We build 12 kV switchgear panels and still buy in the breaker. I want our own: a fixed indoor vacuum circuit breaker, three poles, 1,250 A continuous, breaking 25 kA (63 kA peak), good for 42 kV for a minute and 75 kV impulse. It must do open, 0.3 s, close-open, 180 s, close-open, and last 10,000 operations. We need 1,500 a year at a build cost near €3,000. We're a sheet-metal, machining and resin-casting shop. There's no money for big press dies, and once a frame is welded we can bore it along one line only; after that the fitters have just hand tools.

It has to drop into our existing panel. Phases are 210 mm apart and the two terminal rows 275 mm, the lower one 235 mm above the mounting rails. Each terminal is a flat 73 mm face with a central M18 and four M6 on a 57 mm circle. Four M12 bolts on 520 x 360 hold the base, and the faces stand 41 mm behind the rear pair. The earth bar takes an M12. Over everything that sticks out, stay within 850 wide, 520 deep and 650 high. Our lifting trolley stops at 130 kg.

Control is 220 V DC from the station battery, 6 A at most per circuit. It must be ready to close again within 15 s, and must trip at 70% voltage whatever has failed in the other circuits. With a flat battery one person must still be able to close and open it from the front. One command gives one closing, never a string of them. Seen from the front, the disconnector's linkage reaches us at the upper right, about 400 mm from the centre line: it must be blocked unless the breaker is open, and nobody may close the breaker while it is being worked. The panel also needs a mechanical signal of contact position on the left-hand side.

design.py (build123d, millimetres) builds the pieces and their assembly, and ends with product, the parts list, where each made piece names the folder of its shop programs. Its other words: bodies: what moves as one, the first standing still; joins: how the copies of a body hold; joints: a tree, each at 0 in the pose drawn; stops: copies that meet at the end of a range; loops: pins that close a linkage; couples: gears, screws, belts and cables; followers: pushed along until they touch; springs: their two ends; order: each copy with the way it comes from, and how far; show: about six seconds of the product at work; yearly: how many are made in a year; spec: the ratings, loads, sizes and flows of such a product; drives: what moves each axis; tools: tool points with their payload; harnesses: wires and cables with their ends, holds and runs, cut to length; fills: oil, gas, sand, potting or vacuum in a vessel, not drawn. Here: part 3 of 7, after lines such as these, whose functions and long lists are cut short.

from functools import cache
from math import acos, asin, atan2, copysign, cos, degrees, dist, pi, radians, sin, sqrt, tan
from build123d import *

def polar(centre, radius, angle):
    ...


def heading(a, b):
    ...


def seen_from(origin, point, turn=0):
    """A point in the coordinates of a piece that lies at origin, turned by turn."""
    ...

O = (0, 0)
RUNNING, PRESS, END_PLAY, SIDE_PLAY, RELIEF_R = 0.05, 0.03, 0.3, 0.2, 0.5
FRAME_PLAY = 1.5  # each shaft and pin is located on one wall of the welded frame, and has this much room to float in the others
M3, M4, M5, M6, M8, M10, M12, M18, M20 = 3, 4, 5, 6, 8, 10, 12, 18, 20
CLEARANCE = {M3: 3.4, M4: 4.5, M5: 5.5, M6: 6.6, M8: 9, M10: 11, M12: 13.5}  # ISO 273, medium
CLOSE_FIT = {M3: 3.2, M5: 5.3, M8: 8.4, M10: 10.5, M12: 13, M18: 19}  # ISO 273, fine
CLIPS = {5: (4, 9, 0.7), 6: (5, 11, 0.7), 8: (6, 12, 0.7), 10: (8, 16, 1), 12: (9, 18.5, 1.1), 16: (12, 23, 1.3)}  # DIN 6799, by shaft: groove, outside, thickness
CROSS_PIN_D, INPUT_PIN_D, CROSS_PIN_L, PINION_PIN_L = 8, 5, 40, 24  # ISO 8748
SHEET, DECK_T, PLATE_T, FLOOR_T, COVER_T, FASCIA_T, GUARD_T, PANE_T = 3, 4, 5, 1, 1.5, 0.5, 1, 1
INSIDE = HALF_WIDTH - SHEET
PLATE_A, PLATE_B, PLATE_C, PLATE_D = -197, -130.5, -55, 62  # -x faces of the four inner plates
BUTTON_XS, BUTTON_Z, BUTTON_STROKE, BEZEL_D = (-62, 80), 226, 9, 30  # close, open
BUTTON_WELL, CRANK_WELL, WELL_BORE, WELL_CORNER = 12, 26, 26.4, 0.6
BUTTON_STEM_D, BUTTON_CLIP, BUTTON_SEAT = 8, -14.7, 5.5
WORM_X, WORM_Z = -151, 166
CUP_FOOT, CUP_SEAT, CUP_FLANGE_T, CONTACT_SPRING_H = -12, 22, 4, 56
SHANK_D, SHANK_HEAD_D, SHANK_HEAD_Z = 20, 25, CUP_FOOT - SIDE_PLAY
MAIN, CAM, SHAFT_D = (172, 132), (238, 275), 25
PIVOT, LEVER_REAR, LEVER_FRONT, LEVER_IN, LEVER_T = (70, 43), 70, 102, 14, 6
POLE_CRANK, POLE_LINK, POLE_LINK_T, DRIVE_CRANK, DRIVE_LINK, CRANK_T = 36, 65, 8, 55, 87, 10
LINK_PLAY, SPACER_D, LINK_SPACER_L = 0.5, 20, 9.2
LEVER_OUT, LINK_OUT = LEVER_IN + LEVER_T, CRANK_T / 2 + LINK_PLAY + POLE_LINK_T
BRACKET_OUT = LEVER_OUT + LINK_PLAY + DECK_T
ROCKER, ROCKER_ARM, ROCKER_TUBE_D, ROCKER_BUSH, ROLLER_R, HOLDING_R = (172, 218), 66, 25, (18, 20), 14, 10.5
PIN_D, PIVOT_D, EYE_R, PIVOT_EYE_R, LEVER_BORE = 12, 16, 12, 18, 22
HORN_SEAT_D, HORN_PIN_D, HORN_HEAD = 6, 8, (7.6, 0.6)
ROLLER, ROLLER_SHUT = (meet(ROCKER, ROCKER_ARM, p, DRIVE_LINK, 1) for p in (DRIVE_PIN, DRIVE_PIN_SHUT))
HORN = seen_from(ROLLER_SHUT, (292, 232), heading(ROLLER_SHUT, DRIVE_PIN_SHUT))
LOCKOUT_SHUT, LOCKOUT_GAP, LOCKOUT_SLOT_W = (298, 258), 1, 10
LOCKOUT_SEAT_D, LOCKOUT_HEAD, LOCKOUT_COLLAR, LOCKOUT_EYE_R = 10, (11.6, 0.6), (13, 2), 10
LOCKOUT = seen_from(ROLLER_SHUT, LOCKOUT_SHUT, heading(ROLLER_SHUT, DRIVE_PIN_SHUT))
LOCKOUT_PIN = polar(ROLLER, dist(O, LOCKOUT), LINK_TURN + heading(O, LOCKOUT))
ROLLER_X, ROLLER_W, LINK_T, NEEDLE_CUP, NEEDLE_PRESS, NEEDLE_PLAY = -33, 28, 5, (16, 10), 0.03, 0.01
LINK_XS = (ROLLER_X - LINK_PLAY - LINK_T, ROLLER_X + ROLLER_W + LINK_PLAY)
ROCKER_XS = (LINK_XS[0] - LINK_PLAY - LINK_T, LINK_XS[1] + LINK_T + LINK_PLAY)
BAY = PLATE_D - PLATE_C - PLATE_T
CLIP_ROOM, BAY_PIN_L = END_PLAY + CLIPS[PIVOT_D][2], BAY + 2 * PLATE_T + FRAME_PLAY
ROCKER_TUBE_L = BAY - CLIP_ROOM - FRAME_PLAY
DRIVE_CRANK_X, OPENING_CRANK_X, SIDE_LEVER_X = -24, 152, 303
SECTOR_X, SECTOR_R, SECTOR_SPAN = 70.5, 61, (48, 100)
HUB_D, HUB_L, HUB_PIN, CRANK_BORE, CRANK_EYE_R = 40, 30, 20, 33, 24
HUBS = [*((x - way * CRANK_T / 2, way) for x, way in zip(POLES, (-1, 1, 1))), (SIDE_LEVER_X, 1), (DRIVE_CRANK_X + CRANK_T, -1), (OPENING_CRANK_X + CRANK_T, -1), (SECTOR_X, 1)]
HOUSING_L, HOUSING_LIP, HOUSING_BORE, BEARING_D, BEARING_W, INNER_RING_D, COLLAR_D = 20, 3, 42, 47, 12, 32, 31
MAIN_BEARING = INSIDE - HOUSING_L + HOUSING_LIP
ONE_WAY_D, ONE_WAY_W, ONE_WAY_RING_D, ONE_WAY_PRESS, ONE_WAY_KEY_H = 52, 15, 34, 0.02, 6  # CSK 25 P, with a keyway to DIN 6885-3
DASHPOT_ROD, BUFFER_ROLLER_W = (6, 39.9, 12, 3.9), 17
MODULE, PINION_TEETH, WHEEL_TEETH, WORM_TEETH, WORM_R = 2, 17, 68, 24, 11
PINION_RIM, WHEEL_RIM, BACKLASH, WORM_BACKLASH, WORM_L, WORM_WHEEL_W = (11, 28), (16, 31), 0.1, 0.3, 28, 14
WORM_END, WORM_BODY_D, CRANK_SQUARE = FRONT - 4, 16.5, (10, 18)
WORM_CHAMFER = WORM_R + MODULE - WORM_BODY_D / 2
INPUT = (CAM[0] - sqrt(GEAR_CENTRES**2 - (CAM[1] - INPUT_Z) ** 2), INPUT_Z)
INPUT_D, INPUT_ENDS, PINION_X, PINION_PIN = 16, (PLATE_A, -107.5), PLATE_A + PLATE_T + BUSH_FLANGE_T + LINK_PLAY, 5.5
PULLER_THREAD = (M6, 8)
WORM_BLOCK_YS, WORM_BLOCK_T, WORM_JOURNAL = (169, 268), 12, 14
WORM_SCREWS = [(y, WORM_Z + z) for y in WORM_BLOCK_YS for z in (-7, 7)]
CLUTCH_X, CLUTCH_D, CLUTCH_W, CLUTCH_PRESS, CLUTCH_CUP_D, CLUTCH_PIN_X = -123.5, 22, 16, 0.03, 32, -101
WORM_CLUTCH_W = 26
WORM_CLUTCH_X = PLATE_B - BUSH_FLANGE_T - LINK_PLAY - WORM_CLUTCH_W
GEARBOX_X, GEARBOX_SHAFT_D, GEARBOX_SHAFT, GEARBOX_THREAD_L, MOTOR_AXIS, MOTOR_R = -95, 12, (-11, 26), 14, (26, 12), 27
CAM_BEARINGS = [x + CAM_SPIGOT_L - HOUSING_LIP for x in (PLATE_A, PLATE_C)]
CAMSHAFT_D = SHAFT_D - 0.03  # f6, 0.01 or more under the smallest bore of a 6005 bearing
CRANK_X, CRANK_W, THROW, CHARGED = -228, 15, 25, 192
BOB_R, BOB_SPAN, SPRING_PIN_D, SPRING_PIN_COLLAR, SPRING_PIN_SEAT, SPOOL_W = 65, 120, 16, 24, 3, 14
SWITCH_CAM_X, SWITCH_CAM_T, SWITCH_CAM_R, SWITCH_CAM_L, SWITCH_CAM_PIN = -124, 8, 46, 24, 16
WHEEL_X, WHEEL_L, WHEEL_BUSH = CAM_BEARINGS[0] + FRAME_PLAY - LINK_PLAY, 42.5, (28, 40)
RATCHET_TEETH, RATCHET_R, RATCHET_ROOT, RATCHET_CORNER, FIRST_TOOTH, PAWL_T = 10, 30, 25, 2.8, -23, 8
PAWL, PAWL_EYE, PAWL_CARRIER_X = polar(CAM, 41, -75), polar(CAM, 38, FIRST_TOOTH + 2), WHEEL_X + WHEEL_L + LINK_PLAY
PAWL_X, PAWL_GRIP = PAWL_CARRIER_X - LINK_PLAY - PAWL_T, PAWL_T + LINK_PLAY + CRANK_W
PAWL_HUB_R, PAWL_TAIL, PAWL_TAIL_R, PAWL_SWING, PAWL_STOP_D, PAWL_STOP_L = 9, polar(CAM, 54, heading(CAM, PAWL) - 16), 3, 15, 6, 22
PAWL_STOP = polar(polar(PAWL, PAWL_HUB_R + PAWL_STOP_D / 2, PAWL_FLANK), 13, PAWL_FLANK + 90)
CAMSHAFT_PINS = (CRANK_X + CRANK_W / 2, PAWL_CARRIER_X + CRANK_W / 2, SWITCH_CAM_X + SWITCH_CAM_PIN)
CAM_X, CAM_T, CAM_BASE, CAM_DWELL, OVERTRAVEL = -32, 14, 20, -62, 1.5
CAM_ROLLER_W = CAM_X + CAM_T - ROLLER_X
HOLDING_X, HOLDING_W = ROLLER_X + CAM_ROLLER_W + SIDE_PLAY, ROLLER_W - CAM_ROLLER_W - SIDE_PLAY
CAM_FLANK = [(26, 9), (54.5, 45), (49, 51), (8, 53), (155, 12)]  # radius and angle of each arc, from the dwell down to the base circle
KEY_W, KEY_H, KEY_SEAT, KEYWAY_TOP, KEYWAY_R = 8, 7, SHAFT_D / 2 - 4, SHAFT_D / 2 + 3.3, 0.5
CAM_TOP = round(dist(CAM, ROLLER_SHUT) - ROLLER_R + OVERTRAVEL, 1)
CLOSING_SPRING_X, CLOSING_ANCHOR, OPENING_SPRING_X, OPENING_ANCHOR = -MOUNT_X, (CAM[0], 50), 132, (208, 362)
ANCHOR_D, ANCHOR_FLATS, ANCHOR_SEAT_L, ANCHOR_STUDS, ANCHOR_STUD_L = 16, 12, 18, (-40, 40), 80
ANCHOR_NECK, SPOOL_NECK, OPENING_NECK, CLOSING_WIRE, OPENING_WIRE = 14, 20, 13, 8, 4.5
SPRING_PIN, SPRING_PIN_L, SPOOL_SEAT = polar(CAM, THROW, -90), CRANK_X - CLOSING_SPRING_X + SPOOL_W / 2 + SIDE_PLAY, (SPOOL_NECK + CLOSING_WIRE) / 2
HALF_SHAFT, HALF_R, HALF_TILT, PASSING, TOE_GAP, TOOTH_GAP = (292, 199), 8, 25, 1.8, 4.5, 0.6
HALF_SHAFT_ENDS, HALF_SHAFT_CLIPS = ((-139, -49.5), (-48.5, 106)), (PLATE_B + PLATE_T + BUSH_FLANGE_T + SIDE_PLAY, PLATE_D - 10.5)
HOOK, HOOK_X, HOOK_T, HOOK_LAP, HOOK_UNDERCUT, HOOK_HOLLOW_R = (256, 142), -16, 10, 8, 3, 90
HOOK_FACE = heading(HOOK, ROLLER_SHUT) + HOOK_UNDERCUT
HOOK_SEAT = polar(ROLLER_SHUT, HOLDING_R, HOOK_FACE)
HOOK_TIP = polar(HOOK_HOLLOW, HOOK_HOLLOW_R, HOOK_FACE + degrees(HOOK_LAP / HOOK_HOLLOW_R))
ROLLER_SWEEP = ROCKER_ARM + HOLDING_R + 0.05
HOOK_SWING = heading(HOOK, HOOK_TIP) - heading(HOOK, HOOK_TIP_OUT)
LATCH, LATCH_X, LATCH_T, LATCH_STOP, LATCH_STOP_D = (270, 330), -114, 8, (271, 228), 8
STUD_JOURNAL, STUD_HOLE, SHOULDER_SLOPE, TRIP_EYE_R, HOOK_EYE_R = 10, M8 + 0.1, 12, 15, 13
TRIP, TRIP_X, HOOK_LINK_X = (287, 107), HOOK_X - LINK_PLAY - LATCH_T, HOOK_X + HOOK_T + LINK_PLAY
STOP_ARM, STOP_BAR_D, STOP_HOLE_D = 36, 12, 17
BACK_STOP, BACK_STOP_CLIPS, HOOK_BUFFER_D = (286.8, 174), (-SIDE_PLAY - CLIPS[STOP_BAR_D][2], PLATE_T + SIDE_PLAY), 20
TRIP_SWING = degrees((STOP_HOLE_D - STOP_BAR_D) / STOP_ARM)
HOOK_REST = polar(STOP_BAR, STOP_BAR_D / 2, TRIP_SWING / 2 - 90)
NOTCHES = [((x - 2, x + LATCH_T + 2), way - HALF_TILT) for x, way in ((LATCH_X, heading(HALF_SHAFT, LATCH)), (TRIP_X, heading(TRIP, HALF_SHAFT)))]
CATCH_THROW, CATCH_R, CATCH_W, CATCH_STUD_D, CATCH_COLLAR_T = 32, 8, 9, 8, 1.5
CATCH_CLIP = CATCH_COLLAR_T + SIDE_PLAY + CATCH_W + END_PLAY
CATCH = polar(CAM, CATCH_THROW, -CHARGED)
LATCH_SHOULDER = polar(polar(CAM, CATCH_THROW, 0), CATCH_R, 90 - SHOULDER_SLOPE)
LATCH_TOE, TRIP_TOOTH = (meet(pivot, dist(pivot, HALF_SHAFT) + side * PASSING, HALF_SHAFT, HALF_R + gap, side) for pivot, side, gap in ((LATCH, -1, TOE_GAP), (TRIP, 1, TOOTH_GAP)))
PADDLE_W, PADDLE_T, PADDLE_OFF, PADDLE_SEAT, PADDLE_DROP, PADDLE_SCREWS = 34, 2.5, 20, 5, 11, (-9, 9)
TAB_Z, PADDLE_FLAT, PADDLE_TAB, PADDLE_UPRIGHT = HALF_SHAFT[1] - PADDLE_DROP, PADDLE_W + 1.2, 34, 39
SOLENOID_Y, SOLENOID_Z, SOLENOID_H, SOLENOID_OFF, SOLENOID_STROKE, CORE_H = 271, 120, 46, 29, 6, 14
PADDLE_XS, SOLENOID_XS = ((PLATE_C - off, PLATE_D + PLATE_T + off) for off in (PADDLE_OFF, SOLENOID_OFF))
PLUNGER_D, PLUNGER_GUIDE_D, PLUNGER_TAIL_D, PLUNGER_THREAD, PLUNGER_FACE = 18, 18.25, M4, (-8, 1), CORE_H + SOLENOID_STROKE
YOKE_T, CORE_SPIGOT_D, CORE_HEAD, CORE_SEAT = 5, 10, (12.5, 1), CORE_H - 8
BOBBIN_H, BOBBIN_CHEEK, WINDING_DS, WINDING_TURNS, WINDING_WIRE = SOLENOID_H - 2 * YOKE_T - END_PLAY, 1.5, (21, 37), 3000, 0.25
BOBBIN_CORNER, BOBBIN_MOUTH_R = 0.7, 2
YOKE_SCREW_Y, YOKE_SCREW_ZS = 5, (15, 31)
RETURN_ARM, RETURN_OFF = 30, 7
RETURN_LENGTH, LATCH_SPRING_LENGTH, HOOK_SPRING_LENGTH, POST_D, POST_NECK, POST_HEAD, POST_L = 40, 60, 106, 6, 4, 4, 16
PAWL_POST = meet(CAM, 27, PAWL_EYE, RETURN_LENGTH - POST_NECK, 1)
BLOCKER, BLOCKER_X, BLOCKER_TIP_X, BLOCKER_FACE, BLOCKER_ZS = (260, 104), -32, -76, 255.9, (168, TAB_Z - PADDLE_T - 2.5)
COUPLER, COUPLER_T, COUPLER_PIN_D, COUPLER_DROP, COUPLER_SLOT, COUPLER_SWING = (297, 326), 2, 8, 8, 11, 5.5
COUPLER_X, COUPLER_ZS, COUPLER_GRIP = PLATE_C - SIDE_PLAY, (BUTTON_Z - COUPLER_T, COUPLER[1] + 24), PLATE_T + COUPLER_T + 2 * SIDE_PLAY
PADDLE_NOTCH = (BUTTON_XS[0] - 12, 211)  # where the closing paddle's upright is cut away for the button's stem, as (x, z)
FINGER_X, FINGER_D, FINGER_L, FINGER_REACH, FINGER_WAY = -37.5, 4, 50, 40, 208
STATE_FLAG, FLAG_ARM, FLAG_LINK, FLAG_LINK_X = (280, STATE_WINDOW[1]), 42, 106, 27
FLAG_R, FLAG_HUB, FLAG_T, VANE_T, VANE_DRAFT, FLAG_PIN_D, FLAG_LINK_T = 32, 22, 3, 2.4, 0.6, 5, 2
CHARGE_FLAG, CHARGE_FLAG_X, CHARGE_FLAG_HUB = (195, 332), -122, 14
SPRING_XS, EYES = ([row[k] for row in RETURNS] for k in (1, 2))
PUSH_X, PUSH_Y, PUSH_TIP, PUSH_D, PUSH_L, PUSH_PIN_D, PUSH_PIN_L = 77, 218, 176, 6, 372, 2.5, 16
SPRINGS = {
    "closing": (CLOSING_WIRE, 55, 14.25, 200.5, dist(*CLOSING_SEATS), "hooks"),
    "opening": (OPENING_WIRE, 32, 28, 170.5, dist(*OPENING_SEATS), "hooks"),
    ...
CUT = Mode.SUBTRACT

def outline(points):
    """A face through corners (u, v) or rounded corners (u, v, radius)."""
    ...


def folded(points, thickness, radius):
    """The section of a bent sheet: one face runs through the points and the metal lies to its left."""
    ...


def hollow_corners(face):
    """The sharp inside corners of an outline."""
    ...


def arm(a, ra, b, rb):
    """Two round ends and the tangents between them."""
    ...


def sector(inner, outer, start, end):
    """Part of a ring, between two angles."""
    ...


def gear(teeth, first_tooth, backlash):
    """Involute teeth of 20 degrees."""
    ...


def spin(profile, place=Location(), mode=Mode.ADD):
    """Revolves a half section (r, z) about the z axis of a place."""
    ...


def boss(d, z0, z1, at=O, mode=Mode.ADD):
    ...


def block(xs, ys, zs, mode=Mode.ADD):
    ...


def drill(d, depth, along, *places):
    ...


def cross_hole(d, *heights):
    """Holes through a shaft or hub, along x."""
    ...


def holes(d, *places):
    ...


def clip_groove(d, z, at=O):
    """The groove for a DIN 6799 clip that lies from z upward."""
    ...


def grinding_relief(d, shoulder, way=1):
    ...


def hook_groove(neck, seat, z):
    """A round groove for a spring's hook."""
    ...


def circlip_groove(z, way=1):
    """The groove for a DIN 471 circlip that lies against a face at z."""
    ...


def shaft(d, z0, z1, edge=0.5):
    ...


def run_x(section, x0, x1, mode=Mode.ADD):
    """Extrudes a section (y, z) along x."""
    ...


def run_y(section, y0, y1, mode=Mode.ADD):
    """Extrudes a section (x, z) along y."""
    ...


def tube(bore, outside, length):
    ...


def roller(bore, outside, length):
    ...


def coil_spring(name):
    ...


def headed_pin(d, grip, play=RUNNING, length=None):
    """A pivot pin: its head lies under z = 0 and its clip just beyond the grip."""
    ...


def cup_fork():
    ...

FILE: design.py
def make_spring_cup():
    """Its fork straddles the lever's pin; until that is in, the shank's head holds the spring's preload."""
    bore, r, rim, seat, under, lip = SHANK_D / 2, LEVER_IN - END_PLAY, 21, 19, CUP_SEAT - CUP_FLANGE_T, CUP_SEAT + 5
    with BuildPart() as part:
        spin([(bore, CUP_FOOT), (r, CUP_FOOT), (r, under), (rim, under), (rim, lip), (seat, lip), (seat, CUP_SEAT), (bore, CUP_SEAT)])
        run_x(cup_fork(), -LEVER_IN, LEVER_IN, CUT)
    return part.part


def make_pole_lever():
    rear, front = (-LEVER_REAR, 0), (LEVER_FRONT, 0)
    with BuildPart() as part:
        with BuildSketch():
            add([arm(O, PIVOT_EYE_R, rear, EYE_R), arm(O, PIVOT_EYE_R, front, EYE_R)])
            holes(PIN_D, rear, front)
            holes(LEVER_BORE, O)
        extrude(amount=LEVER_T)
    return part.part


def make_lever_hub():
    collar, press = 26, 0.04
    with BuildPart() as part:
        shaft(LEVER_BORE + press, -LEVER_OUT, LEVER_OUT)
        boss(collar, -LEVER_IN, LEVER_IN)
        Hole(PIVOT_D / 2)
    return part.part


def link(length, radius, bore, thickness):
    with BuildPart() as part:
        with BuildSketch():
            add(arm(O, radius, (length, 0), radius))
            holes(bore, O, (length, 0))
        extrude(amount=thickness)
    return part.part


def make_pole_link():
    return link(POLE_LINK, EYE_R, PIN_D, POLE_LINK_T)


def make_link_spacer():
    return tube(PIN_D + SIDE_PLAY, SPACER_D, LINK_SPACER_L)


def make_link_pin():
    return headed_pin(PIN_D, 2 * LEVER_OUT)


def make_crank_pin():
    return headed_pin(PIN_D, 2 * LINK_OUT)


def make_lever_pivot():
    return headed_pin(PIVOT_D, 2 * BRACKET_OUT)


# Main shaft and four-bar linkage, but for the lever outside the cheek


def make_main_shaft():
    """Two circlips locate it on the bearing in the control cheek; it floats in the other."""
    with BuildPart() as part:
        shaft(SHAFT_D, -INSIDE + 1, SIDE_LEVER_X + HUB_L, 1)
        cross_hole(CROSS_PIN_D, *(x + way * HUB_PIN for x, way in HUBS))
        circlip_groove(MAIN_BEARING, -1)
        circlip_groove(MAIN_BEARING + BEARING_W)
    return part.part


def make_crank_hub():
    with BuildPart() as part:
        shaft(HUB_D, CRANK_T, HUB_L)
        boss(CRANK_BORE - 0.1, 0, CRANK_T)
        Hole(SHAFT_D / 2)
        cross_hole(CROSS_PIN_D, HUB_PIN)
    return part.part


def crank(length):
    small_end = 13.5
    with BuildPart() as part:
        with BuildSketch():
            add(arm(O, CRANK_EYE_R, (length, 0), small_end))
            holes(CRANK_BORE, O)
            holes(PIN_D, (length, 0))
        extrude(amount=CRANK_T)
    return part.part


def make_pole_crank():
    return crank(POLE_CRANK)


def make_drive_crank():
    return crank(DRIVE_CRANK)


def make_interlock_sector():
    """Its rim stands under the push rod unless the contacts are fully open, and so refuses the disconnector."""
    corner, root = 1.5, 6
    with BuildPart() as part:
        with BuildSketch() as sketch:
            add(sector(CRANK_BORE / 2, SECTOR_R, *SECTOR_SPAN))
            fillet(sketch.vertices().sort_by(Axis.Y)[-2:], corner)
            Circle(CRANK_EYE_R)
            fillet(hollow_corners(sketch.face()), root)
            holes(CRANK_BORE, O)
        extrude(amount=CRANK_T)
    return part.part


def make_opening_pin():
    """Pressed through its crank: the opening spring hooks on one end, the buffer roller runs on the other."""
    hook, head, seat, tip = OPENING_SPRING_X - OPENING_CRANK_X, 6, 2.5, 4
    with BuildPart() as part:
        shaft(ANCHOR_D, hook - head, 0)
        boss(PIN_D + PRESS, 0, CRANK_T)
        shaft(PIN_D - RUNNING, 1, CRANK_T + BUFFER_ROLLER_W + tip)
        grinding_relief(PIN_D + PRESS, 0)
        clip_groove(PIN_D, CRANK_T + BUFFER_ROLLER_W + LINK_PLAY)
        hook_groove(OPENING_NECK, seat, hook)
    return part.part


def make_buffer_roller():
    return roller(PIN_D, 2 * EYE_R, BUFFER_ROLLER_W)


def make_rocker_arm():
    with BuildPart() as part:
        with BuildSketch():
            add(arm(O, PIVOT_EYE_R, (ROCKER_ARM, 0), EYE_R))
            holes(ROCKER_TUBE_D + 0.1, O)
            holes(PIN_D, (ROCKER_ARM, 0))
        extrude(amount=LINK_T)
    return part.part


def make_rocker_tube():
    return tube(ROCKER_BUSH[0], ROCKER_TUBE_D, ROCKER_TUBE_L)


def make_rocker_pin():
    """Head and clip hold it to the trip plate; its tip floats in the motor plate."""
    return headed_pin(PIVOT_D, PLATE_T, length=BAY_PIN_L)


def make_cam_roller():
    """The cam rolls on it. An HK 1210 needle bearing is pressed into its bore."""
    return roller(NEEDLE_CUP[0] - NEEDLE_PRESS, 2 * ROLLER_R, CAM_ROLLER_W)


def make_holding_roller():
    """The holding hook rolls on it. It turns on an HK 1210 of its own, so that the cam roller's spin doesn't drag the hook off."""
    return roller(NEEDLE_CUP[0] - NEEDLE_PRESS, 2 * HOLDING_R, HOLDING_W)


def make_roller_pin():
    """The needles run on its shank, 12 h6."""
    return headed_pin(PIN_D, ROCKER_XS[1] + LINK_T - ROCKER_XS[0], NEEDLE_PLAY)


def horned_link(pin, seat_d):
    tip = 7
    with BuildPart() as part:
        with BuildSketch():
            add([arm(O, EYE_R, (DRIVE_LINK, 0), EYE_R), arm(O, EYE_R, HORN, tip)])
            if pin != HORN:
                add(arm(HORN, tip, pin, LOCKOUT_EYE_R))
            holes(PIN_D, O, (DRIVE_LINK, 0))
            holes(seat_d, pin)
        extrude(amount=LINK_T)
    return part.part


def make_drive_link():
    """Its horn works the state flag and the counter."""
    return horned_link(HORN, HORN_SEAT_D)


def make_lockout_link():
    """Its pin stands before the closing latch while the breaker is closed."""
    return horned_link(LOCKOUT, LOCKOUT_SEAT_D)


def riveted_seat(d, head):
    """The end of a pin that is pressed into a link and riveted over."""
    boss(d + PRESS, -LINK_T, 0)
    boss(head[0], -LINK_T - head[1], -LINK_T)


def make_lockout_pin():
    """Its tip runs in the gear plate, which takes the closing latch's blow. It thickens toward its seat, as its own mass bends it at each stroke."""
    (collar_d, collar_l), taper_end = LOCKOUT_COLLAR, LINK_XS[0] - PLATE_C - FRAME_PLAY
    with BuildPart() as part:
        riveted_seat(LOCKOUT_SEAT_D, LOCKOUT_HEAD)
        spin([(0, 0), (collar_d / 2, 0), (collar_d / 2, collar_l), (HORN_PIN_D / 2, taper_end), (0, taper_end)])
        shaft(HORN_PIN_D, 0, LINK_XS[0] - PLATE_B)
    return part.part


def make_horn_pin():
    link_at, journal = FLAG_LINK_X - LINK_XS[1] - LINK_T, 5
    with BuildPart() as part:
        riveted_seat(HORN_SEAT_D, HORN_HEAD)
        boss(HORN_PIN_D, 0, link_at - SIDE_PLAY)
        shaft(FLAG_PIN_D, 1, link_at - SIDE_PLAY + journal)
        clip_groove(FLAG_PIN_D, link_at + FLAG_LINK_T + END_PLAY)
    return part.part


def make_opening_spring():
    """330 N open and 640 N closed, with 830 MPa in its hooks."""
    return coil_spring("opening")


# Charging train


def key_seat():
    """Open to the shaft's end; it runs under the cam and on under the one-way bearing, whose key slides in along it."""
    with BuildPart() as part:
        with BuildSketch(Plane.YZ.offset(KEY_SEAT)):
            add(arm((0, CAM_BEARINGS[1] - ONE_WAY_W), KEY_W / 2, (0, CAM_X + 2 * CAM_T), KEY_W / 2))
        extrude(amount=KEY_H)
    return part.part


def make_camshaft():
    """Ground to a sliding fit and oiled: it goes through its bearings and hubs by hand, and floats in the ball bearing's inner ring. Pins and keys carry the torque."""
    tip = 4
    with BuildPart() as part:
        shaft(CAMSHAFT_D, CRANK_X, CAM_X + CAM_T + tip, 1)
        cross_hole(CROSS_PIN_D, *CAMSHAFT_PINS)
        circlip_groove(CAM_X + CAM_T)
        add(key_seat(), mode=CUT)
    return part.part


def cam_arcs():
    """The arcs of the flank, each tangent to the last: centre, radius, first angle and sweep."""
    centre, before, start, arcs = O, CAM_TOP, CAM_DWELL, []
    for radius, sweep in CAM_FLANK:
        centre = polar(centre, before - radius, start)
        arcs.append((centre, radius, start, sweep))
        before, start = radius, start + sweep
    return arcs


def make_cam():
    """A steep ramp closes the gap, and its knee slows the contacts to 0.5 m/s as they meet. The long flank presses the contact springs, and nowhere asks more torque than the closing spring gives.
    The dwell waits for the holding hook; behind the nose the cam falls away so that the breaker can open."""
    back, nose, root = 16, 3, 8
    corner = (back, -sqrt(CAM_TOP**2 - back**2))
    with BuildPart() as part:
        with BuildSketch() as sketch:
            with BuildLine():
                flank = [CenterArc(*arc) for arc in cam_arcs()]
                Polyline(flank[-1] @ 1, (back, 0), corner)
                RadiusArc(corner, flank[0] @ 0, -CAM_TOP)
            make_face()
            fillet(sketch.vertices().sort_by(Axis.Y)[0], nose)
            Circle(CAM_BASE)
            fillet(hollow_corners(sketch.face()), root)
            holes(SHAFT_D, O)
            RectangleRounded(KEYWAY_TOP, KEY_W, KEYWAY_R, align=(Align.MIN, Align.CENTER), mode=CUT)  # keyway, DIN 6885
        extrude(amount=CAM_T)
    return part.part


def make_cam_spacer():
    return tube(SHAFT_D + SIDE_PLAY, COLLAR_D, CAM_X - CAM_BEARINGS[1])


def make_bearing_spacer():
    """With the cam spacer it locates the camshaft on the bearing in the motor plate; the shaft floats in the other."""
    return tube(SHAFT_D + SIDE_PLAY, COLLAR_D, CAM_BEARINGS[1] - ONE_WAY_W - SIDE_PLAY - SWITCH_CAM_X - SWITCH_CAM_L)


def make_spring_crank():
    """Its bob weight is the camshaft's flywheel, and keeps it under 130 rad/s."""
    big_end, small_end, bob_corner, root = 22, 15, 5, 10
    with BuildPart() as part:
        with BuildSketch() as sketch:
            add(sector(small_end, BOB_R, 90 - BOB_SPAN / 2, 90 + BOB_SPAN / 2))
            fillet(sketch.vertices().group_by(Axis.Y)[-1], bob_corner)
            add(arm(O, big_end, (0, -THROW), small_end))
            fillet(hollow_corners(sketch.face()), root)
        extrude(amount=CRANK_W)
        boss(COLLAR_D, CRANK_W, CAM_BEARINGS[0] - BEARING_W - FRAME_PLAY - CRANK_X)
        Hole(SHAFT_D / 2)
        boss(SPRING_PIN_D, 0, SPRING_PIN_SEAT, (0, -THROW), CUT)
        boss(M10, 0, CRANK_W, (0, -THROW), CUT)
        cross_hole(CROSS_PIN_D, CRANK_W / 2)
    return part.part


def make_spring_pin():
    """A screw through it draws its collar onto the crank with 35 kN: 150 MPa, of which the spring's moment takes off 65. The spigot only centres it."""
    shoulder = SPRING_PIN_L - SPOOL_W - 2 * SIDE_PLAY
    with BuildPart() as part:
        shaft(SPRING_PIN_D - RUNNING, END_PLAY - SPRING_PIN_SEAT, SPRING_PIN_L, 0.3)
        boss(SPRING_PIN_COLLAR, 0, shoulder)
        grinding_relief(SPRING_PIN_D - RUNNING, 0, -1)
        grinding_relief(SPRING_PIN_D - RUNNING, shoulder)
        Hole(CLOSE_FIT[M10] / 2)
    return part.part


def make_spring_spool():
    outside, wire = 24, SPRINGS["closing"][0]
    with BuildPart() as part:
        shaft(outside, -SPOOL_W / 2, SPOOL_W / 2)
        Hole(SPRING_PIN_D / 2)
        hook_groove(SPOOL_NECK, wire / 2, 0)
    return part.part


def make_closing_spring():
    """690 N discharged and 2100 N charged, with 820 MPa in its hooks: 70 J, for the 44 J that contact and opening springs store."""
    return coil_spring("closing")

def ratchet():
    """Radial faces that drive toward charging, and ramps that the pawl slides over as the breaker closes."""
    beyond_tips = RATCHET_R + 5
    with BuildSketch() as sketch:
        Circle(RATCHET_R)
        with PolarLocations(0, RATCHET_TEETH, start_angle=FIRST_TOOTH):
            add(outline([(RATCHET_ROOT, 0, RATCHET_CORNER), (beyond_tips, 0), (beyond_tips, RATCHET_R), (RATCHET_ROOT, RATCHET_R)]), mode=CUT)
    return sketch.sketch


def gear_wheel(rim):
    """It runs loose on the camshaft, and turns it by the ratchet on its hub."""
    (low, high), collar_l, web, (lightening_r, lightening_d) = WHEEL_RIM, 4, 24, (45, 25)
    with BuildPart() as part:
        extrude(Plane.XY.offset(low) * rim, high - low, dir=(0, 0, 1))
        spin([(0, 0), (COLLAR_D / 2, 0), (COLLAR_D / 2, collar_l, 1.5), (HUB_D / 2, collar_l), (HUB_D / 2, low, 2), (web, low), (web, high), (0, high)])
        extrude(Plane.XY.offset(high) * ratchet(), WHEEL_L - high, dir=(0, 0, 1))
        Hole(WHEEL_BUSH[0] / 2)
        with PolarLocations(lightening_r, 8):
            Hole(lightening_d / 2)
    return part.part


def make_gear_wheel():
    return gear_wheel(gear(WHEEL_TEETH, heading(CAM, INPUT) + 180 / WHEEL_TEETH, BACKLASH))


def make_pawl_carrier():
    """Its stop pin meets the pawl's tail, so that the pawl can't fly out to the worm wheel as the breaker closes."""
    hub, eye, stop_eye, post, pivot, stop_pin = 22, 10, 7, heading(CAM, PAWL_POST), seen_from(CAM, PAWL), seen_from(CAM, PAWL_STOP)
    seat = dist(CAM, PAWL_POST) + POST_HEAD - POST_L
    with BuildPart() as part:
        with BuildSketch():
            add([arm(O, hub, pivot, eye), arm(O, hub, stop_pin, stop_eye), arm(pivot, eye, stop_pin, stop_eye)])
            holes(SHAFT_D, O)
            holes(STUD_JOURNAL, pivot)
            holes(PAWL_STOP_D, stop_pin)
        extrude(amount=CRANK_W)
        cross_hole(CROSS_PIN_D, CRANK_W / 2)
        drill(POST_D, hub, (*polar(O, 1, post), 0), (*polar(O, seat, post), SPRING_XS[6] - PAWL_CARRIER_X))
    return part.part


def make_driving_pawl():
    """The ratchet pulls it by its hook, on a line that draws it into mesh. Past dead centre its tail meets the lift pin, and motor and hand crank run free.
    Its origin is the camshaft's axis, with x along the tooth's face."""
    pivot, eye, tail = (seen_from(CAM, p, FIRST_TOOTH) for p in (PAWL, PAWL_EYE, PAWL_TAIL))
    hub, nose_w, throat, back = PAWL_HUB_R, 8, RATCHET_R + 1.5, 44
    with BuildPart() as part:
        with BuildSketch():
            add(outline([(RATCHET_ROOT, 0, RATCHET_CORNER + SIDE_PLAY), (throat, 0, 1), (throat, -nose_w, 20), polar(pivot, hub, 147), polar(pivot, hub, -22), (back, -nose_w, 20),
                         (back, nose_w, 6), (RATCHET_ROOT, nose_w, 3)]))
            add(arm(pivot, hub, tail, PAWL_TAIL_R))
            holes(STUD_JOURNAL, pivot)
            holes(POST_D, eye)
        extrude(amount=PAWL_T)
    return part.part


def make_pawl_pin():
    return headed_pin(STUD_JOURNAL, PAWL_GRIP, length=PLATE_B - FRAME_PLAY - PAWL_X)


def pinion(rim):
    (low, high), end, hub, web = PINION_RIM, WORM_CLUTCH_X - LINK_PLAY - PINION_X, 13, 14
    with BuildPart() as part:
        extrude(Plane.XY.offset(low) * rim, high - low, dir=(0, 0, 1))
        spin([(0, 0), (hub, 0), (hub, low, 0.8), (web, low), (web, end), (0, end)])
        Hole(INPUT_D / 2)
        cross_hole(INPUT_PIN_D, PINION_PIN)
    return part.part


def make_pinion():
    return pinion(gear(PINION_TEETH, heading(INPUT, CAM), BACKLASH))


def make_input_shaft():
    """16 h6: the clutches' rollers run on it, and it slides in by hand. A screw in its end is the handle to draw it when the motor is changed."""
    with BuildPart() as part:
        shaft(INPUT_D - NEEDLE_PLAY, *INPUT_ENDS)
        cross_hole(INPUT_PIN_D, PINION_X + PINION_PIN)
        drill(*PULLER_THREAD, (0, 0, 1), (0, 0, INPUT_ENDS[0]))
    return part.part


def make_clutch_cup():
    relief_d, relief_l = 19, 1
    with BuildPart() as part:
        shaft(CLUTCH_CUP_D, 0, GEARBOX_X - CLUTCH_X - LINK_PLAY)
        boss(CLUTCH_D - CLUTCH_PRESS, 0, CLUTCH_W, mode=CUT)
        boss(relief_d, CLUTCH_W, CLUTCH_W + relief_l, mode=CUT)
        Hole(GEARBOX_SHAFT_D / 2)
        cross_hole(INPUT_PIN_D, CLUTCH_PIN_X - CLUTCH_X)
    return part.part


def worm_wheel(rim):
    start = WORM_CLUTCH_X - WORM_X
    with BuildPart() as part:
        add(rim)
        boss(CLUTCH_CUP_D, start, start + WORM_CLUTCH_W)
        Hole((CLUTCH_D - CLUTCH_PRESS) / 2)
    return part.part


def make_worm_wheel():
    twist = degrees(WORM_WHEEL_W / WORM_R / WORM_TEETH)
    teeth = Pos(0, 0, -WORM_WHEEL_W / 2) * gear(WORM_TEETH, -90 - twist / 2, WORM_BACKLASH)
    return worm_wheel(Solid.extrude_linear_with_rotation(teeth, (0, 0, 0), (0, 0, WORM_WHEEL_W), twist))


def worm_blank():
    """Both ends are chamfered down to the root, so that the thread runs out without a feather edge."""
    tip, end = WORM_R + MODULE, WORM_L / 2
    with BuildPart() as part:
        spin([(0, -end), (tip - WORM_CHAMFER, -end), (tip, WORM_CHAMFER - end), (tip, end - WORM_CHAMFER), (tip - WORM_CHAMFER, end), (0, end)], Rot(0, 0, 90))
    return part.part


def make_hand_worm():
    """One start, right-handed and self-locking; 51 turns of the hand crank on its square, with 1.5 N m, charge the spring."""
    lead, root, tip, body, (flats, square_l) = pi * MODULE, WORM_R - 1.25 * MODULE, WORM_R + MODULE, WORM_BODY_D, CRANK_SQUARE
    half, over, thrust = lambda r: lead / 4 + (r - WORM_R) * tan(radians(20)), tip + 0.3, (WORM_BLOCK_T + SIDE_PLAY) / 2
    rear, front, end = (y - INPUT[0] for y in (*WORM_BLOCK_YS, WORM_END))
    section = Plane.XZ * outline([(root, -half(root)), (over, -half(over)), (over, half(over)), (root, half(root))])
    turn = Solid.sweep(section, Wire([Edge.make_helix(lead, lead, WORM_R)]), is_frenet=True)
    with BuildPart() as part:
        add(worm_blank())
        for k in range(-3, 3):
            add(Pos(0, 0, k * lead) * turn, mode=CUT)
        boss(body, rear + thrust, -WORM_L / 2)
        boss(body, WORM_L / 2, front - thrust)
        shaft(WORM_JOURNAL - RUNNING, rear - WORM_BLOCK_T / 2, -WORM_L / 2 - 1)
        shaft(WORM_JOURNAL - RUNNING, WORM_L / 2 + 1, end)
        with Locations((0, 0, end)):
            with PolarLocations(flats, 4):
                Box(flats, body, 2 * square_l, mode=CUT)
    return part.part


def make_worm_block():
    foot, crown, half, thread_l = PLATE_B - WORM_X, 12, 12.5, 12
    with BuildPart() as part:
        with BuildSketch():
            add(outline([(foot, -half), (foot, half), (-crown, half, 4), (-crown, -half, 4)]))
            holes(WORM_JOURNAL, O)
        extrude(amount=WORM_BLOCK_T / 2, both=True)
        drill(M5, thread_l, (-1, 0, 0), *((foot, z - WORM_Z, 0) for _, z in WORM_SCREWS[:2]))
    return part.part


def make_switch_cam():
    """Carries the roller that the closing latch catches; the charge flag drops into its notch just past dead centre."""
    outside, floor, (drop, dwell, rise) = SWITCH_CAM_R + 4, 37, (101, 84, 48)
    notch = [polar(O, r, a - CHARGED) for r, a in ((outside, drop), (floor, drop), (floor + 1, dwell), (outside, rise), (2 * outside, (drop + rise) / 2))]
    with BuildPart() as part:
        with BuildSketch():
            Circle(SWITCH_CAM_R)
            add(outline([notch[0], (*notch[1], 3), *notch[2:]]), mode=CUT)
            holes(CATCH_STUD_D, seen_from(CAM, CATCH))
        extrude(amount=SWITCH_CAM_T)
        boss(HUB_D, SWITCH_CAM_T, SWITCH_CAM_L)
        Hole(SHAFT_D / 2)
        cross_hole(CROSS_PIN_D, SWITCH_CAM_PIN)
    return part.part


def make_catch_stud():
    collar, tip = 12, 2.5
    with BuildPart() as part:
        shaft(CATCH_STUD_D + PRESS, -SWITCH_CAM_T, 1)
        boss(collar, 0, CATCH_COLLAR_T)
        shaft(CATCH_STUD_D - RUNNING, 0.5, CATCH_CLIP + tip)
        grinding_relief(CATCH_STUD_D + PRESS, 0, -1)
        grinding_relief(CATCH_STUD_D - RUNNING, CATCH_COLLAR_T)
        clip_groove(CATCH_STUD_D, CATCH_CLIP)
    return part.part


def make_catch_roller():
    return roller(CATCH_STUD_D, 2 * CATCH_R, CATCH_W)


# Latches and releases, but for the buttons


def make_closing_latch():
    """The roller bears on a sloped shoulder and swings the toe against the half-shaft.
    While the breaker is closed, the lockout pin stops the toe short of it; the waist lets that pin start down while the roller is still passing."""
    touch, toe, reach, lap, toe_l, neck, waist, (hub, eye) = LATCH_SHOULDER, LATCH_TOE, dist(LATCH, LATCH_TOE), 3.5, 12, 6, 9, (11, 7)
    back, clear = LATCH_STOP[0] + LATCH_STOP_D / 2, CAM[0] + CATCH_THROW + CATCH_R + 1
    heel = (back, LATCH[1] - sqrt(reach**2 - (back - LATCH[0]) ** 2))
    throat = polar(touch, (clear - touch[0]) / cos(radians(SHOULDER_SLOPE)), -SHOULDER_SLOPE)
    pad = [(LOCKOUT_SHUT[0] - HORN_PIN_D / 2 - LOCKOUT_GAP, LOCKOUT_SHUT[1] + z) for z in (-8, 4)]
    corners = [(polar(LATCH, neck, 180), 0), (polar(touch, -lap, -SHOULDER_SLOPE), 0.5), (throat, 3), ((back, LATCH_STOP[1] + toe_l), 30), (heel, 0), (toe, 0),
               (polar(toe, toe_l, heading(toe, LATCH) - 6), 10), *((p, 20) for p in pad), ((clear + waist, CAM[1] + 2), 20), (polar(LATCH, neck, 10), 0)]
    with BuildPart() as part:
        with BuildSketch() as sketch:
            add(outline([(*seen_from(LATCH, p), r) for p, r in corners]))
            add(arm(O, hub, seen_from(LATCH, EYES[3]), eye))
            fillet(hollow_corners(sketch.face()), 3)
            holes(STUD_JOURNAL, O)
            holes(POST_D, seen_from(LATCH, EYES[3]))
        extrude(amount=LATCH_T)
    return part.part


def pivot_stud(lever_x, journal, plate=PLATE_B):
    """Screwed into a plate; its collar reaches to the lever that turns on it."""
    collar, collar_d, nut_end, tip = lever_x - plate - PLATE_T - (END_PLAY - SIDE_PLAY), 14, 12, 3.5
    with BuildPart() as part:
        shaft(M8, -PLATE_T - nut_end, 1, 0.8)
        boss(collar_d, 0, collar)
        shaft(STUD_JOURNAL - RUNNING, 0.5, collar + journal + tip)
        clip_groove(STUD_JOURNAL, collar + journal + END_PLAY)
    return part.part


def make_latch_stud():
    return pivot_stud(LATCH_X, LATCH_T)


def make_flag_stud():
    return pivot_stud(CHARGE_FLAG_X, CHARGE_FLAG_HUB)


def make_blocking_stud():
    return pivot_stud(BLOCKER_X, PADDLE_T, PLATE_C)


def make_blocking_lever():
    """Bars closing. The trip half-shaft's finger holds its blade back; once interlock, button or solenoid turns that shaft, the spring swings the blade under the closing paddle.
    The blade passes 2.2 under the paddle's tab, which must go down 6 to free the latch. It only follows the finger, and so can never hinder tripping."""
    here = lambda y, z, r=0: (*seen_from(BLOCKER, (y, z)), r)
    (low, top), (y, z), (eye_y, eye_z), half, foot, eye = BLOCKER_ZS, BLOCKER, EYES[5], 9, 4.5, 2.5
    root, under_hook, nose_l, back, tip = BLOCKER_FACE + PADDLE_T, top - 1.7, 10, BLOCKER_FACE - PADDLE_T - y, BLOCKER_TIP_X - BLOCKER_X
    with BuildPart() as part:
        with BuildSketch():
            add(outline([here(root, under_hook), here(root, low - 8), here(y - half, z + half, 20), here(y - half, eye_z - foot, 8), here(eye_y + foot, eye_z - foot, 4),
                         here(eye_y + foot, eye_z + foot, 4), here(y + half, eye_z + foot, 3), here(y + half, under_hook, 3)]))
            holes(STUD_JOURNAL, O)
            holes(eye, seen_from(BLOCKER, EYES[5]))
        extrude(amount=PADDLE_T)
        run_y(folded([(0, PADDLE_T), (back, PADDLE_T), (back, tip)], PADDLE_T, PADDLE_T), low - z, under_hook - z)
        block((back, back + PADDLE_T), (under_hook - z, top - z), (tip, tip + nose_l))
    return part.part


def make_holding_hook():
    """Drawn engaged: its undercut face holds the holding roller down, and its arm lies under the stop bar. As the trip latch swings, the bar levers it off the roller, steel on steel,
    with a quarter of the swing to spare. The face is hollow, so that the roller draws the hook in wherever on it it lands. While the breaker is open, the horn rides on the roller."""
    heel, spine, (arm_root, shoulder, belly), arm_t, arm_ends = (-17, -15), 0.5, (56, 78, 45), 9, (-17, 2)
    horn = ((7, 7), (4, 22), (0, 22), (0, 10))  # root, back, top and middle: outside the roller's path, and along it in degrees
    here = lambda p: seen_from(HOOK, p)
    swung = lambda p: seen_from(HOOK, p, -HOOK_SWING)
    throat = here(polar(HOOK_SEAT, (ROLLER_SHUT[0] + HOLDING_R + 2 - HOOK_SEAT[0]) / sin(radians(HOOK_FACE)), HOOK_FACE - 90))
    root, back, top, middle = (swung(polar(ROCKER, ROLLER_SWEEP + r, a)) for r, a in horn)
    near, far = (here(polar(HOOK_REST, way, TRIP_SWING / 2)) for way in arm_ends)
    with BuildPart() as part:
        with BuildSketch():
            add(outline([(*heel, 14), (far[0], far[1] - arm_t, 3), far, (*near, 4), (spine, arm_root, 40), (spine, shoulder, 18), (*root, 12), (*back, 2), top, here(HOOK_TIP),
                         here(HOOK_SEAT), (*throat, HOLDING_R + 0.5), (throat[0], belly, 30)]))
            with BuildLine():
                ThreePointArc(here(HOOK_TIP), middle, top)
                Line(top, here(HOOK_TIP))
            make_face(mode=CUT)
            with BuildLine():
                RadiusArc(here(HOOK_TIP), here(HOOK_SEAT), HOOK_HOLLOW_R)
                Line(here(HOOK_SEAT), here(HOOK_TIP))
            make_face(mode=CUT)
            holes(PIN_D, O)
            holes(POST_D, swung(EYES[4]))
        extrude(amount=HOOK_T)
    return part.part


def make_trip_latch():
    """Carries the holding hook, whose pull turns it until its finger leans on the half-shaft. The stop bar, in the wide hole, ends its swing both ways."""
    hook, (y, z), finger_l, finger_t, web = seen_from(TRIP, HOOK), seen_from(TRIP, TRIP_TOOTH), 14.5, 6, 10
    window = polar(O, STOP_ARM, 90 + TRIP_SWING / 2)
    brow = window[1] + TRIP_EYE_R
    with BuildPart() as part:
        with BuildSketch() as sketch:
            add([arm(O, TRIP_EYE_R, window, TRIP_EYE_R), arm(O, TRIP_EYE_R, hook, HOOK_EYE_R)])
            add(outline([O, (window[0], brow), (y - finger_l, brow, 4), (y - finger_l, z, 2), (y, z), (y, z + finger_t), (y - finger_l - web, z + web, 8), (hook[0] - 4, hook[1])]))
            fillet(hollow_corners(sketch.face()), 4)
            holes(PIVOT_D, O)
            holes(STOP_HOLE_D, window)
            holes(PIN_D, hook)
        extrude(amount=LATCH_T)
    return part.part


def make_hook_link():
    """Bears the other end of the hook's pin."""
    hook = seen_from(TRIP, HOOK)
    with BuildPart() as part:
        with BuildSketch():
            add(arm(O, TRIP_EYE_R, hook, HOOK_EYE_R))
            holes(PIVOT_D, O)
            holes(PIN_D, hook)
        extrude(amount=LATCH_T)
    return part.part


def make_stop_bar():
    """Stops the trip latch and kicks the holding hook off. It lies in the linkage bay's two plates, between the solenoids' yokes."""
    with BuildPart() as part:
        shaft(STOP_BAR_D - RUNNING, LINK_PLAY, BAY + 2 * PLATE_T - LINK_PLAY)
    return part.part


def make_back_stop():
    """Carries the buffer that catches the holding hook as the roller throws it out, short of the half-shaft. Two clips hold it to the trip plate."""
    end = 5
    with BuildPart() as part:
        shaft(STOP_BAR_D - RUNNING, -end, BAY_PIN_L)
        for z in BACK_STOP_CLIPS:
            clip_groove(STOP_BAR_D, z)
    return part.part


def make_hook_buffer():
    """Nitrile of 90 Shore A. It only catches the hook once that is off the roller; neither latching nor tripping depends on it."""
    return tube(STOP_BAR_D, HOOK_BUFFER_D, HOOK_T)


def latch_sleeve(room):
    return tube(PIVOT_D + 0.25, SPACER_D, room - 2 * SIDE_PLAY)


def make_short_sleeve():
    return latch_sleeve(TRIP_X - PLATE_C - PLATE_T)


def make_long_sleeve():
    return latch_sleeve(PLATE_D - CLIP_ROOM - LINK_PLAY - HOOK_LINK_X - LATCH_T)


def half_shaft(n):
    """Cut to its centre where the latch passes, with a flat for the paddle."""
    (notch, facing), paddle, over = NOTCHES[n], PADDLE_XS[n], HALF_R + 2
    with BuildPart() as part:
        shaft(2 * HALF_R - RUNNING, *HALF_SHAFT_ENDS[n])
        for floor, (low, high), corner, turn in ((0, notch, 1, facing), (PADDLE_SEAT, (paddle - PADDLE_FLAT / 2, paddle + PADDLE_FLAT / 2), 0.5, 0)):
            extrude(Rot(0, 0, turn) * (Plane.XZ * outline([(floor, low, corner), (over, low), (over, high), (floor, high, corner)])), over, both=True, mode=CUT)
        cross_hole(M4, *(paddle + x for x in PADDLE_SCREWS))
        clip_groove(2 * HALF_R, HALF_SHAFT_CLIPS[n])
    return part.part


def make_closing_half_shaft():
    return half_shaft(0)


def make_trip_half_shaft():
    with BuildPart() as part:
        add(half_shaft(1))
        drill(FINGER_D, 2 * HALF_R, (*polar(O, 1, FINGER_WAY), 0), (*polar(O, -HALF_R, FINGER_WAY), FINGER_X))
    return part.part


def paddle(side):
    """The button pushes the upright, the solenoid pulls the forked tab."""
    face, low, fork, eye = PADDLE_SEAT + PADDLE_T, -PADDLE_DROP - PADDLE_T, (40, 5), 2.5
    with BuildPart() as part:
        run_x(folded([(-PADDLE_TAB, low), (face, low), (face, PADDLE_UPRIGHT)], PADDLE_T, PADDLE_T), -PADDLE_W / 2, PADDLE_W / 2)
        with BuildSketch(Plane.XY.offset(low)):
            with Locations((side * (PADDLE_OFF - SOLENOID_OFF), -PADDLE_TAB)):
                SlotOverall(*fork, rotation=90)
            with Locations((side * (PADDLE_OFF - RETURN_OFF), -RETURN_ARM)):
                Circle(eye / 2)
        extrude(amount=PADDLE_T, mode=CUT)
        drill(CLEARANCE[M4], PADDLE_T, (0, 1, 0), *((x, PADDLE_SEAT, 0) for x in PADDLE_SCREWS))
    return part.part


def make_closing_paddle():
    """The button's stem passes beside its upright, and reaches it only through the coupler."""
    edge, sill, corner = PADDLE_NOTCH[0] - PADDLE_XS[0], PADDLE_NOTCH[1] - HALF_SHAFT[1], 1.5
    with BuildPart() as part:
        add(paddle(side=1))
        run_y(outline([(edge, sill, corner), (PADDLE_W, sill), (PADDLE_W, PADDLE_UPRIGHT), (edge, PADDLE_UPRIGHT)]), PADDLE_SEAT, PADDLE_SEAT + PADDLE_T, CUT)
    return part.part


def make_close_coupler():
    """Prevents pumping. It hangs by a slot, with its foot before the close button's stem and its toe on the closing paddle. As the breaker closes, the lockout pin pushes it down by its shoulder:
    the foot slips under the stem and the paddle springs back. It can rise again only when the breaker is open and the button has been let go."""
    (y, z), (sole, top), half, corner, eye = COUPLER, COUPLER_ZS, 9, 2, 2.5
    stem, paddle_face = HALF_SHAFT[0] + PADDLE_SEAT + PADDLE_T + LINK_PLAY, HALF_SHAFT[0] + PADDLE_SEAT + PADDLE_T
    heel, ankle, spine, neck = 280, stem - BUTTON_STROKE - 1, 285.5, LOCKOUT_PIN[0] - HORN_PIN_D / 2 - 1
    shoulder, chin, toe_in = LOCKOUT_SHUT[1] - HORN_PIN_D / 2 + COUPLER_DROP, z - half, BUTTON_XS[0] - CLIPS[BUTTON_STEM_D][1] / 2 - 1
    flat, side, toe_w, toe_l, ear_l = COUPLER_X - 2 * COUPLER_T, PADDLE_NOTCH[0] + 2.5, 3.5, 8.5, 12
    with BuildPart() as part:
        run_y(folded([(side, sole), (COUPLER_X, sole), (COUPLER_X, top), (COUPLER_X - ear_l, top)], COUPLER_T, COUPLER_T), heel, y + half)
        run_x(outline([(heel, sole), (ankle, sole), (ankle, shoulder - 2 * half, corner), (y + half, shoulder - half / 2, corner), (y + half, shoulder, 1), (neck, shoulder, 1), (neck, chin, 1),
                       (y + half, chin, 2 * corner), (y + half, top), (spine, top), (spine, shoulder, 20), (heel, shoulder - 2 * half, 20)]), side, COUPLER_X, Mode.INTERSECT)
        with BuildSketch(Plane.XY.offset(sole)):
            add(outline([(flat, ankle), (flat, paddle_face), (toe_in, paddle_face, 0.5), (toe_in, paddle_face + toe_w, 1), (side - toe_l, paddle_face + toe_w, 1), (side - toe_l, paddle_face),
                         (side, paddle_face, 0.5), (side, ankle)]))
        extrude(amount=COUPLER_T)
        run_x(arm(COUPLER, (COUPLER_PIN_D + END_PLAY) / 2, (y, z + COUPLER_SLOT), (COUPLER_PIN_D + END_PLAY) / 2), flat, COUPLER_X, CUT)
        boss(eye, top - COUPLER_T, top, (SPRING_XS[7], EYES[7][0]), CUT)
    return part.part


def make_coupler_pin():
    return headed_pin(COUPLER_PIN_D, COUPLER_GRIP)


def make_trip_paddle():
    """Its finger lies under the push rod's lowest pin, beside the interlock sector."""
    past_push_rod, finger_xs = 14, (-4, 5)
    with BuildPart() as part:
        add(paddle(side=-1))
        block(finger_xs, (PUSH_Y - past_push_rod - HALF_SHAFT[0], -PADDLE_TAB), (-PADDLE_DROP - PADDLE_T, -PADDLE_DROP))
    return part.part


def make_solenoid_yoke():
    leg, half = 19, 20
    with BuildPart() as part:
        run_y(folded([(-leg, 0), (SOLENOID_OFF, 0), (SOLENOID_OFF, SOLENOID_H), (-leg, SOLENOID_H)], YOKE_T, YOKE_T), -half, half)
        boss(CORE_SPIGOT_D, 0, YOKE_T, mode=CUT)
        boss(PLUNGER_GUIDE_D, SOLENOID_H - YOKE_T, SOLENOID_H, mode=CUT)
        drill(M4, YOKE_T, (-1, 0, 0), *((SOLENOID_OFF, side * YOKE_SCREW_Y, z) for side in (-1, 1) for z in YOKE_SCREW_ZS))
    return part.part


def make_solenoid_core():
    """Its shoulder takes the plunger's blow, and its spigot is riveted over under the yoke."""
    spring_room = 7
    with BuildPart() as part:
        boss(CORE_HEAD[0], -CORE_HEAD[1], 0)
        boss(CORE_SPIGOT_D, 0, YOKE_T)
        boss(PLUNGER_D, YOKE_T, CORE_H)
        boss(spring_room, CORE_SEAT, CORE_H, mode=CUT)
        Hole((PLUNGER_TAIL_D + END_PLAY) / 2)
    return part.part


def make_solenoid_bobbin():
    mouth, waist, barrel, rim, rim_t = PLUNGER_D / 2 + 0.3, PLUNGER_GUIDE_D / 2, WINDING_DS[0] / 2, WINDING_DS[1] / 2 + 0.5, BOBBIN_CHEEK - 0.1
    with BuildPart() as part:
        spin([(mouth, 0, BOBBIN_MOUTH_R), (rim, 0), (rim, rim_t), (barrel, BOBBIN_CHEEK, BOBBIN_CORNER), (barrel, BOBBIN_H - BOBBIN_CHEEK, BOBBIN_CORNER), (rim, BOBBIN_H - rim_t), (rim, BOBBIN_H),
              (mouth, BOBBIN_H, BOBBIN_MOUTH_R), (waist, BOBBIN_H / 2)])
    return part.part


def make_solenoid_winding():
    """96 ohms: 2.3 A at 220 V for 50 ms. On 70% of the voltage the pull starts at 85 N, and at 75 N with the coil warm; the trip latch needs 42 to 58 N."""
    (inside, outside), height = (d / 2 for d in WINDING_DS), BOBBIN_H - 2 * BOBBIN_CHEEK
    with BuildPart() as part:
        spin([(inside, 0, BOBBIN_CORNER), (outside, 0), (outside, height), (inside, height, BOBBIN_CORNER)])
    return part.part


def make_solenoid_plunger():
    """The nut on its tail is the half-shaft's stop, and sets the latch's overlap of 1.6 by 0.3 a turn."""
    r, tail, neck, neck_l, head_r, head_t = PLUNGER_D / 2, PLUNGER_TAIL_D / 2, 2, 15.5, 4.5, 3
    head = TAB_Z - SOLENOID_Z
    with BuildPart() as part:
        spin([(0, 0), (tail, 0), (tail, PLUNGER_FACE), (r, PLUNGER_FACE), (r, head - neck_l), (neck, head - neck_l), (neck, head), (head_r, head), (head_r, head + head_t), (0, head + head_t)])
        shaft(PLUNGER_TAIL_D, *PLUNGER_THREAD)
    return part.part


def make_plunger_spring():
    return coil_spring("plunger")


def make_return_spring():
    return coil_spring("return")


def make_latch_spring():
    """38 N as fitted."""
    return coil_spring("latch")


def make_hook_spring():
    """Throws the hook over the roller and resets the trip latch: 71 N open and 48 N closed."""
    return coil_spring("hook")


def panel_cup(depth, bore):
    """A well that snaps into the front cover; z = 0 is the face of the fascia."""
    r, inside, grip, draft, floor, rim, barb, lead_in = BEZEL_D / 2, WELL_BORE / 2, COVER_T + FASCIA_T, depth / 80, -depth - 2, 2.5, 0.5, 3
    with BuildPart() as part:
        spin([(bore / 2, floor), (r - 0.1 - draft, floor, 1), (r - 0.1, -grip - lead_in), (r + barb, -grip - 0.4), (r + barb, -grip), (r, -grip), (r, 0, 0.5), (r + rim, 0),
              (r + rim - 0.1, rim, 1.5), (inside, rim), (inside - draft, -depth, WELL_CORNER), (bore / 2, -depth)])
    return part.part


def make_bezel():
    return panel_cup(BUTTON_WELL, BUTTON_STEM_D + SIDE_PLAY)


def make_crank_guide():
    """Leads the hand crank onto the worm's square and keeps fingers from the gears."""
    return panel_cup(CRANK_WELL, WORM_JOURNAL + 3)
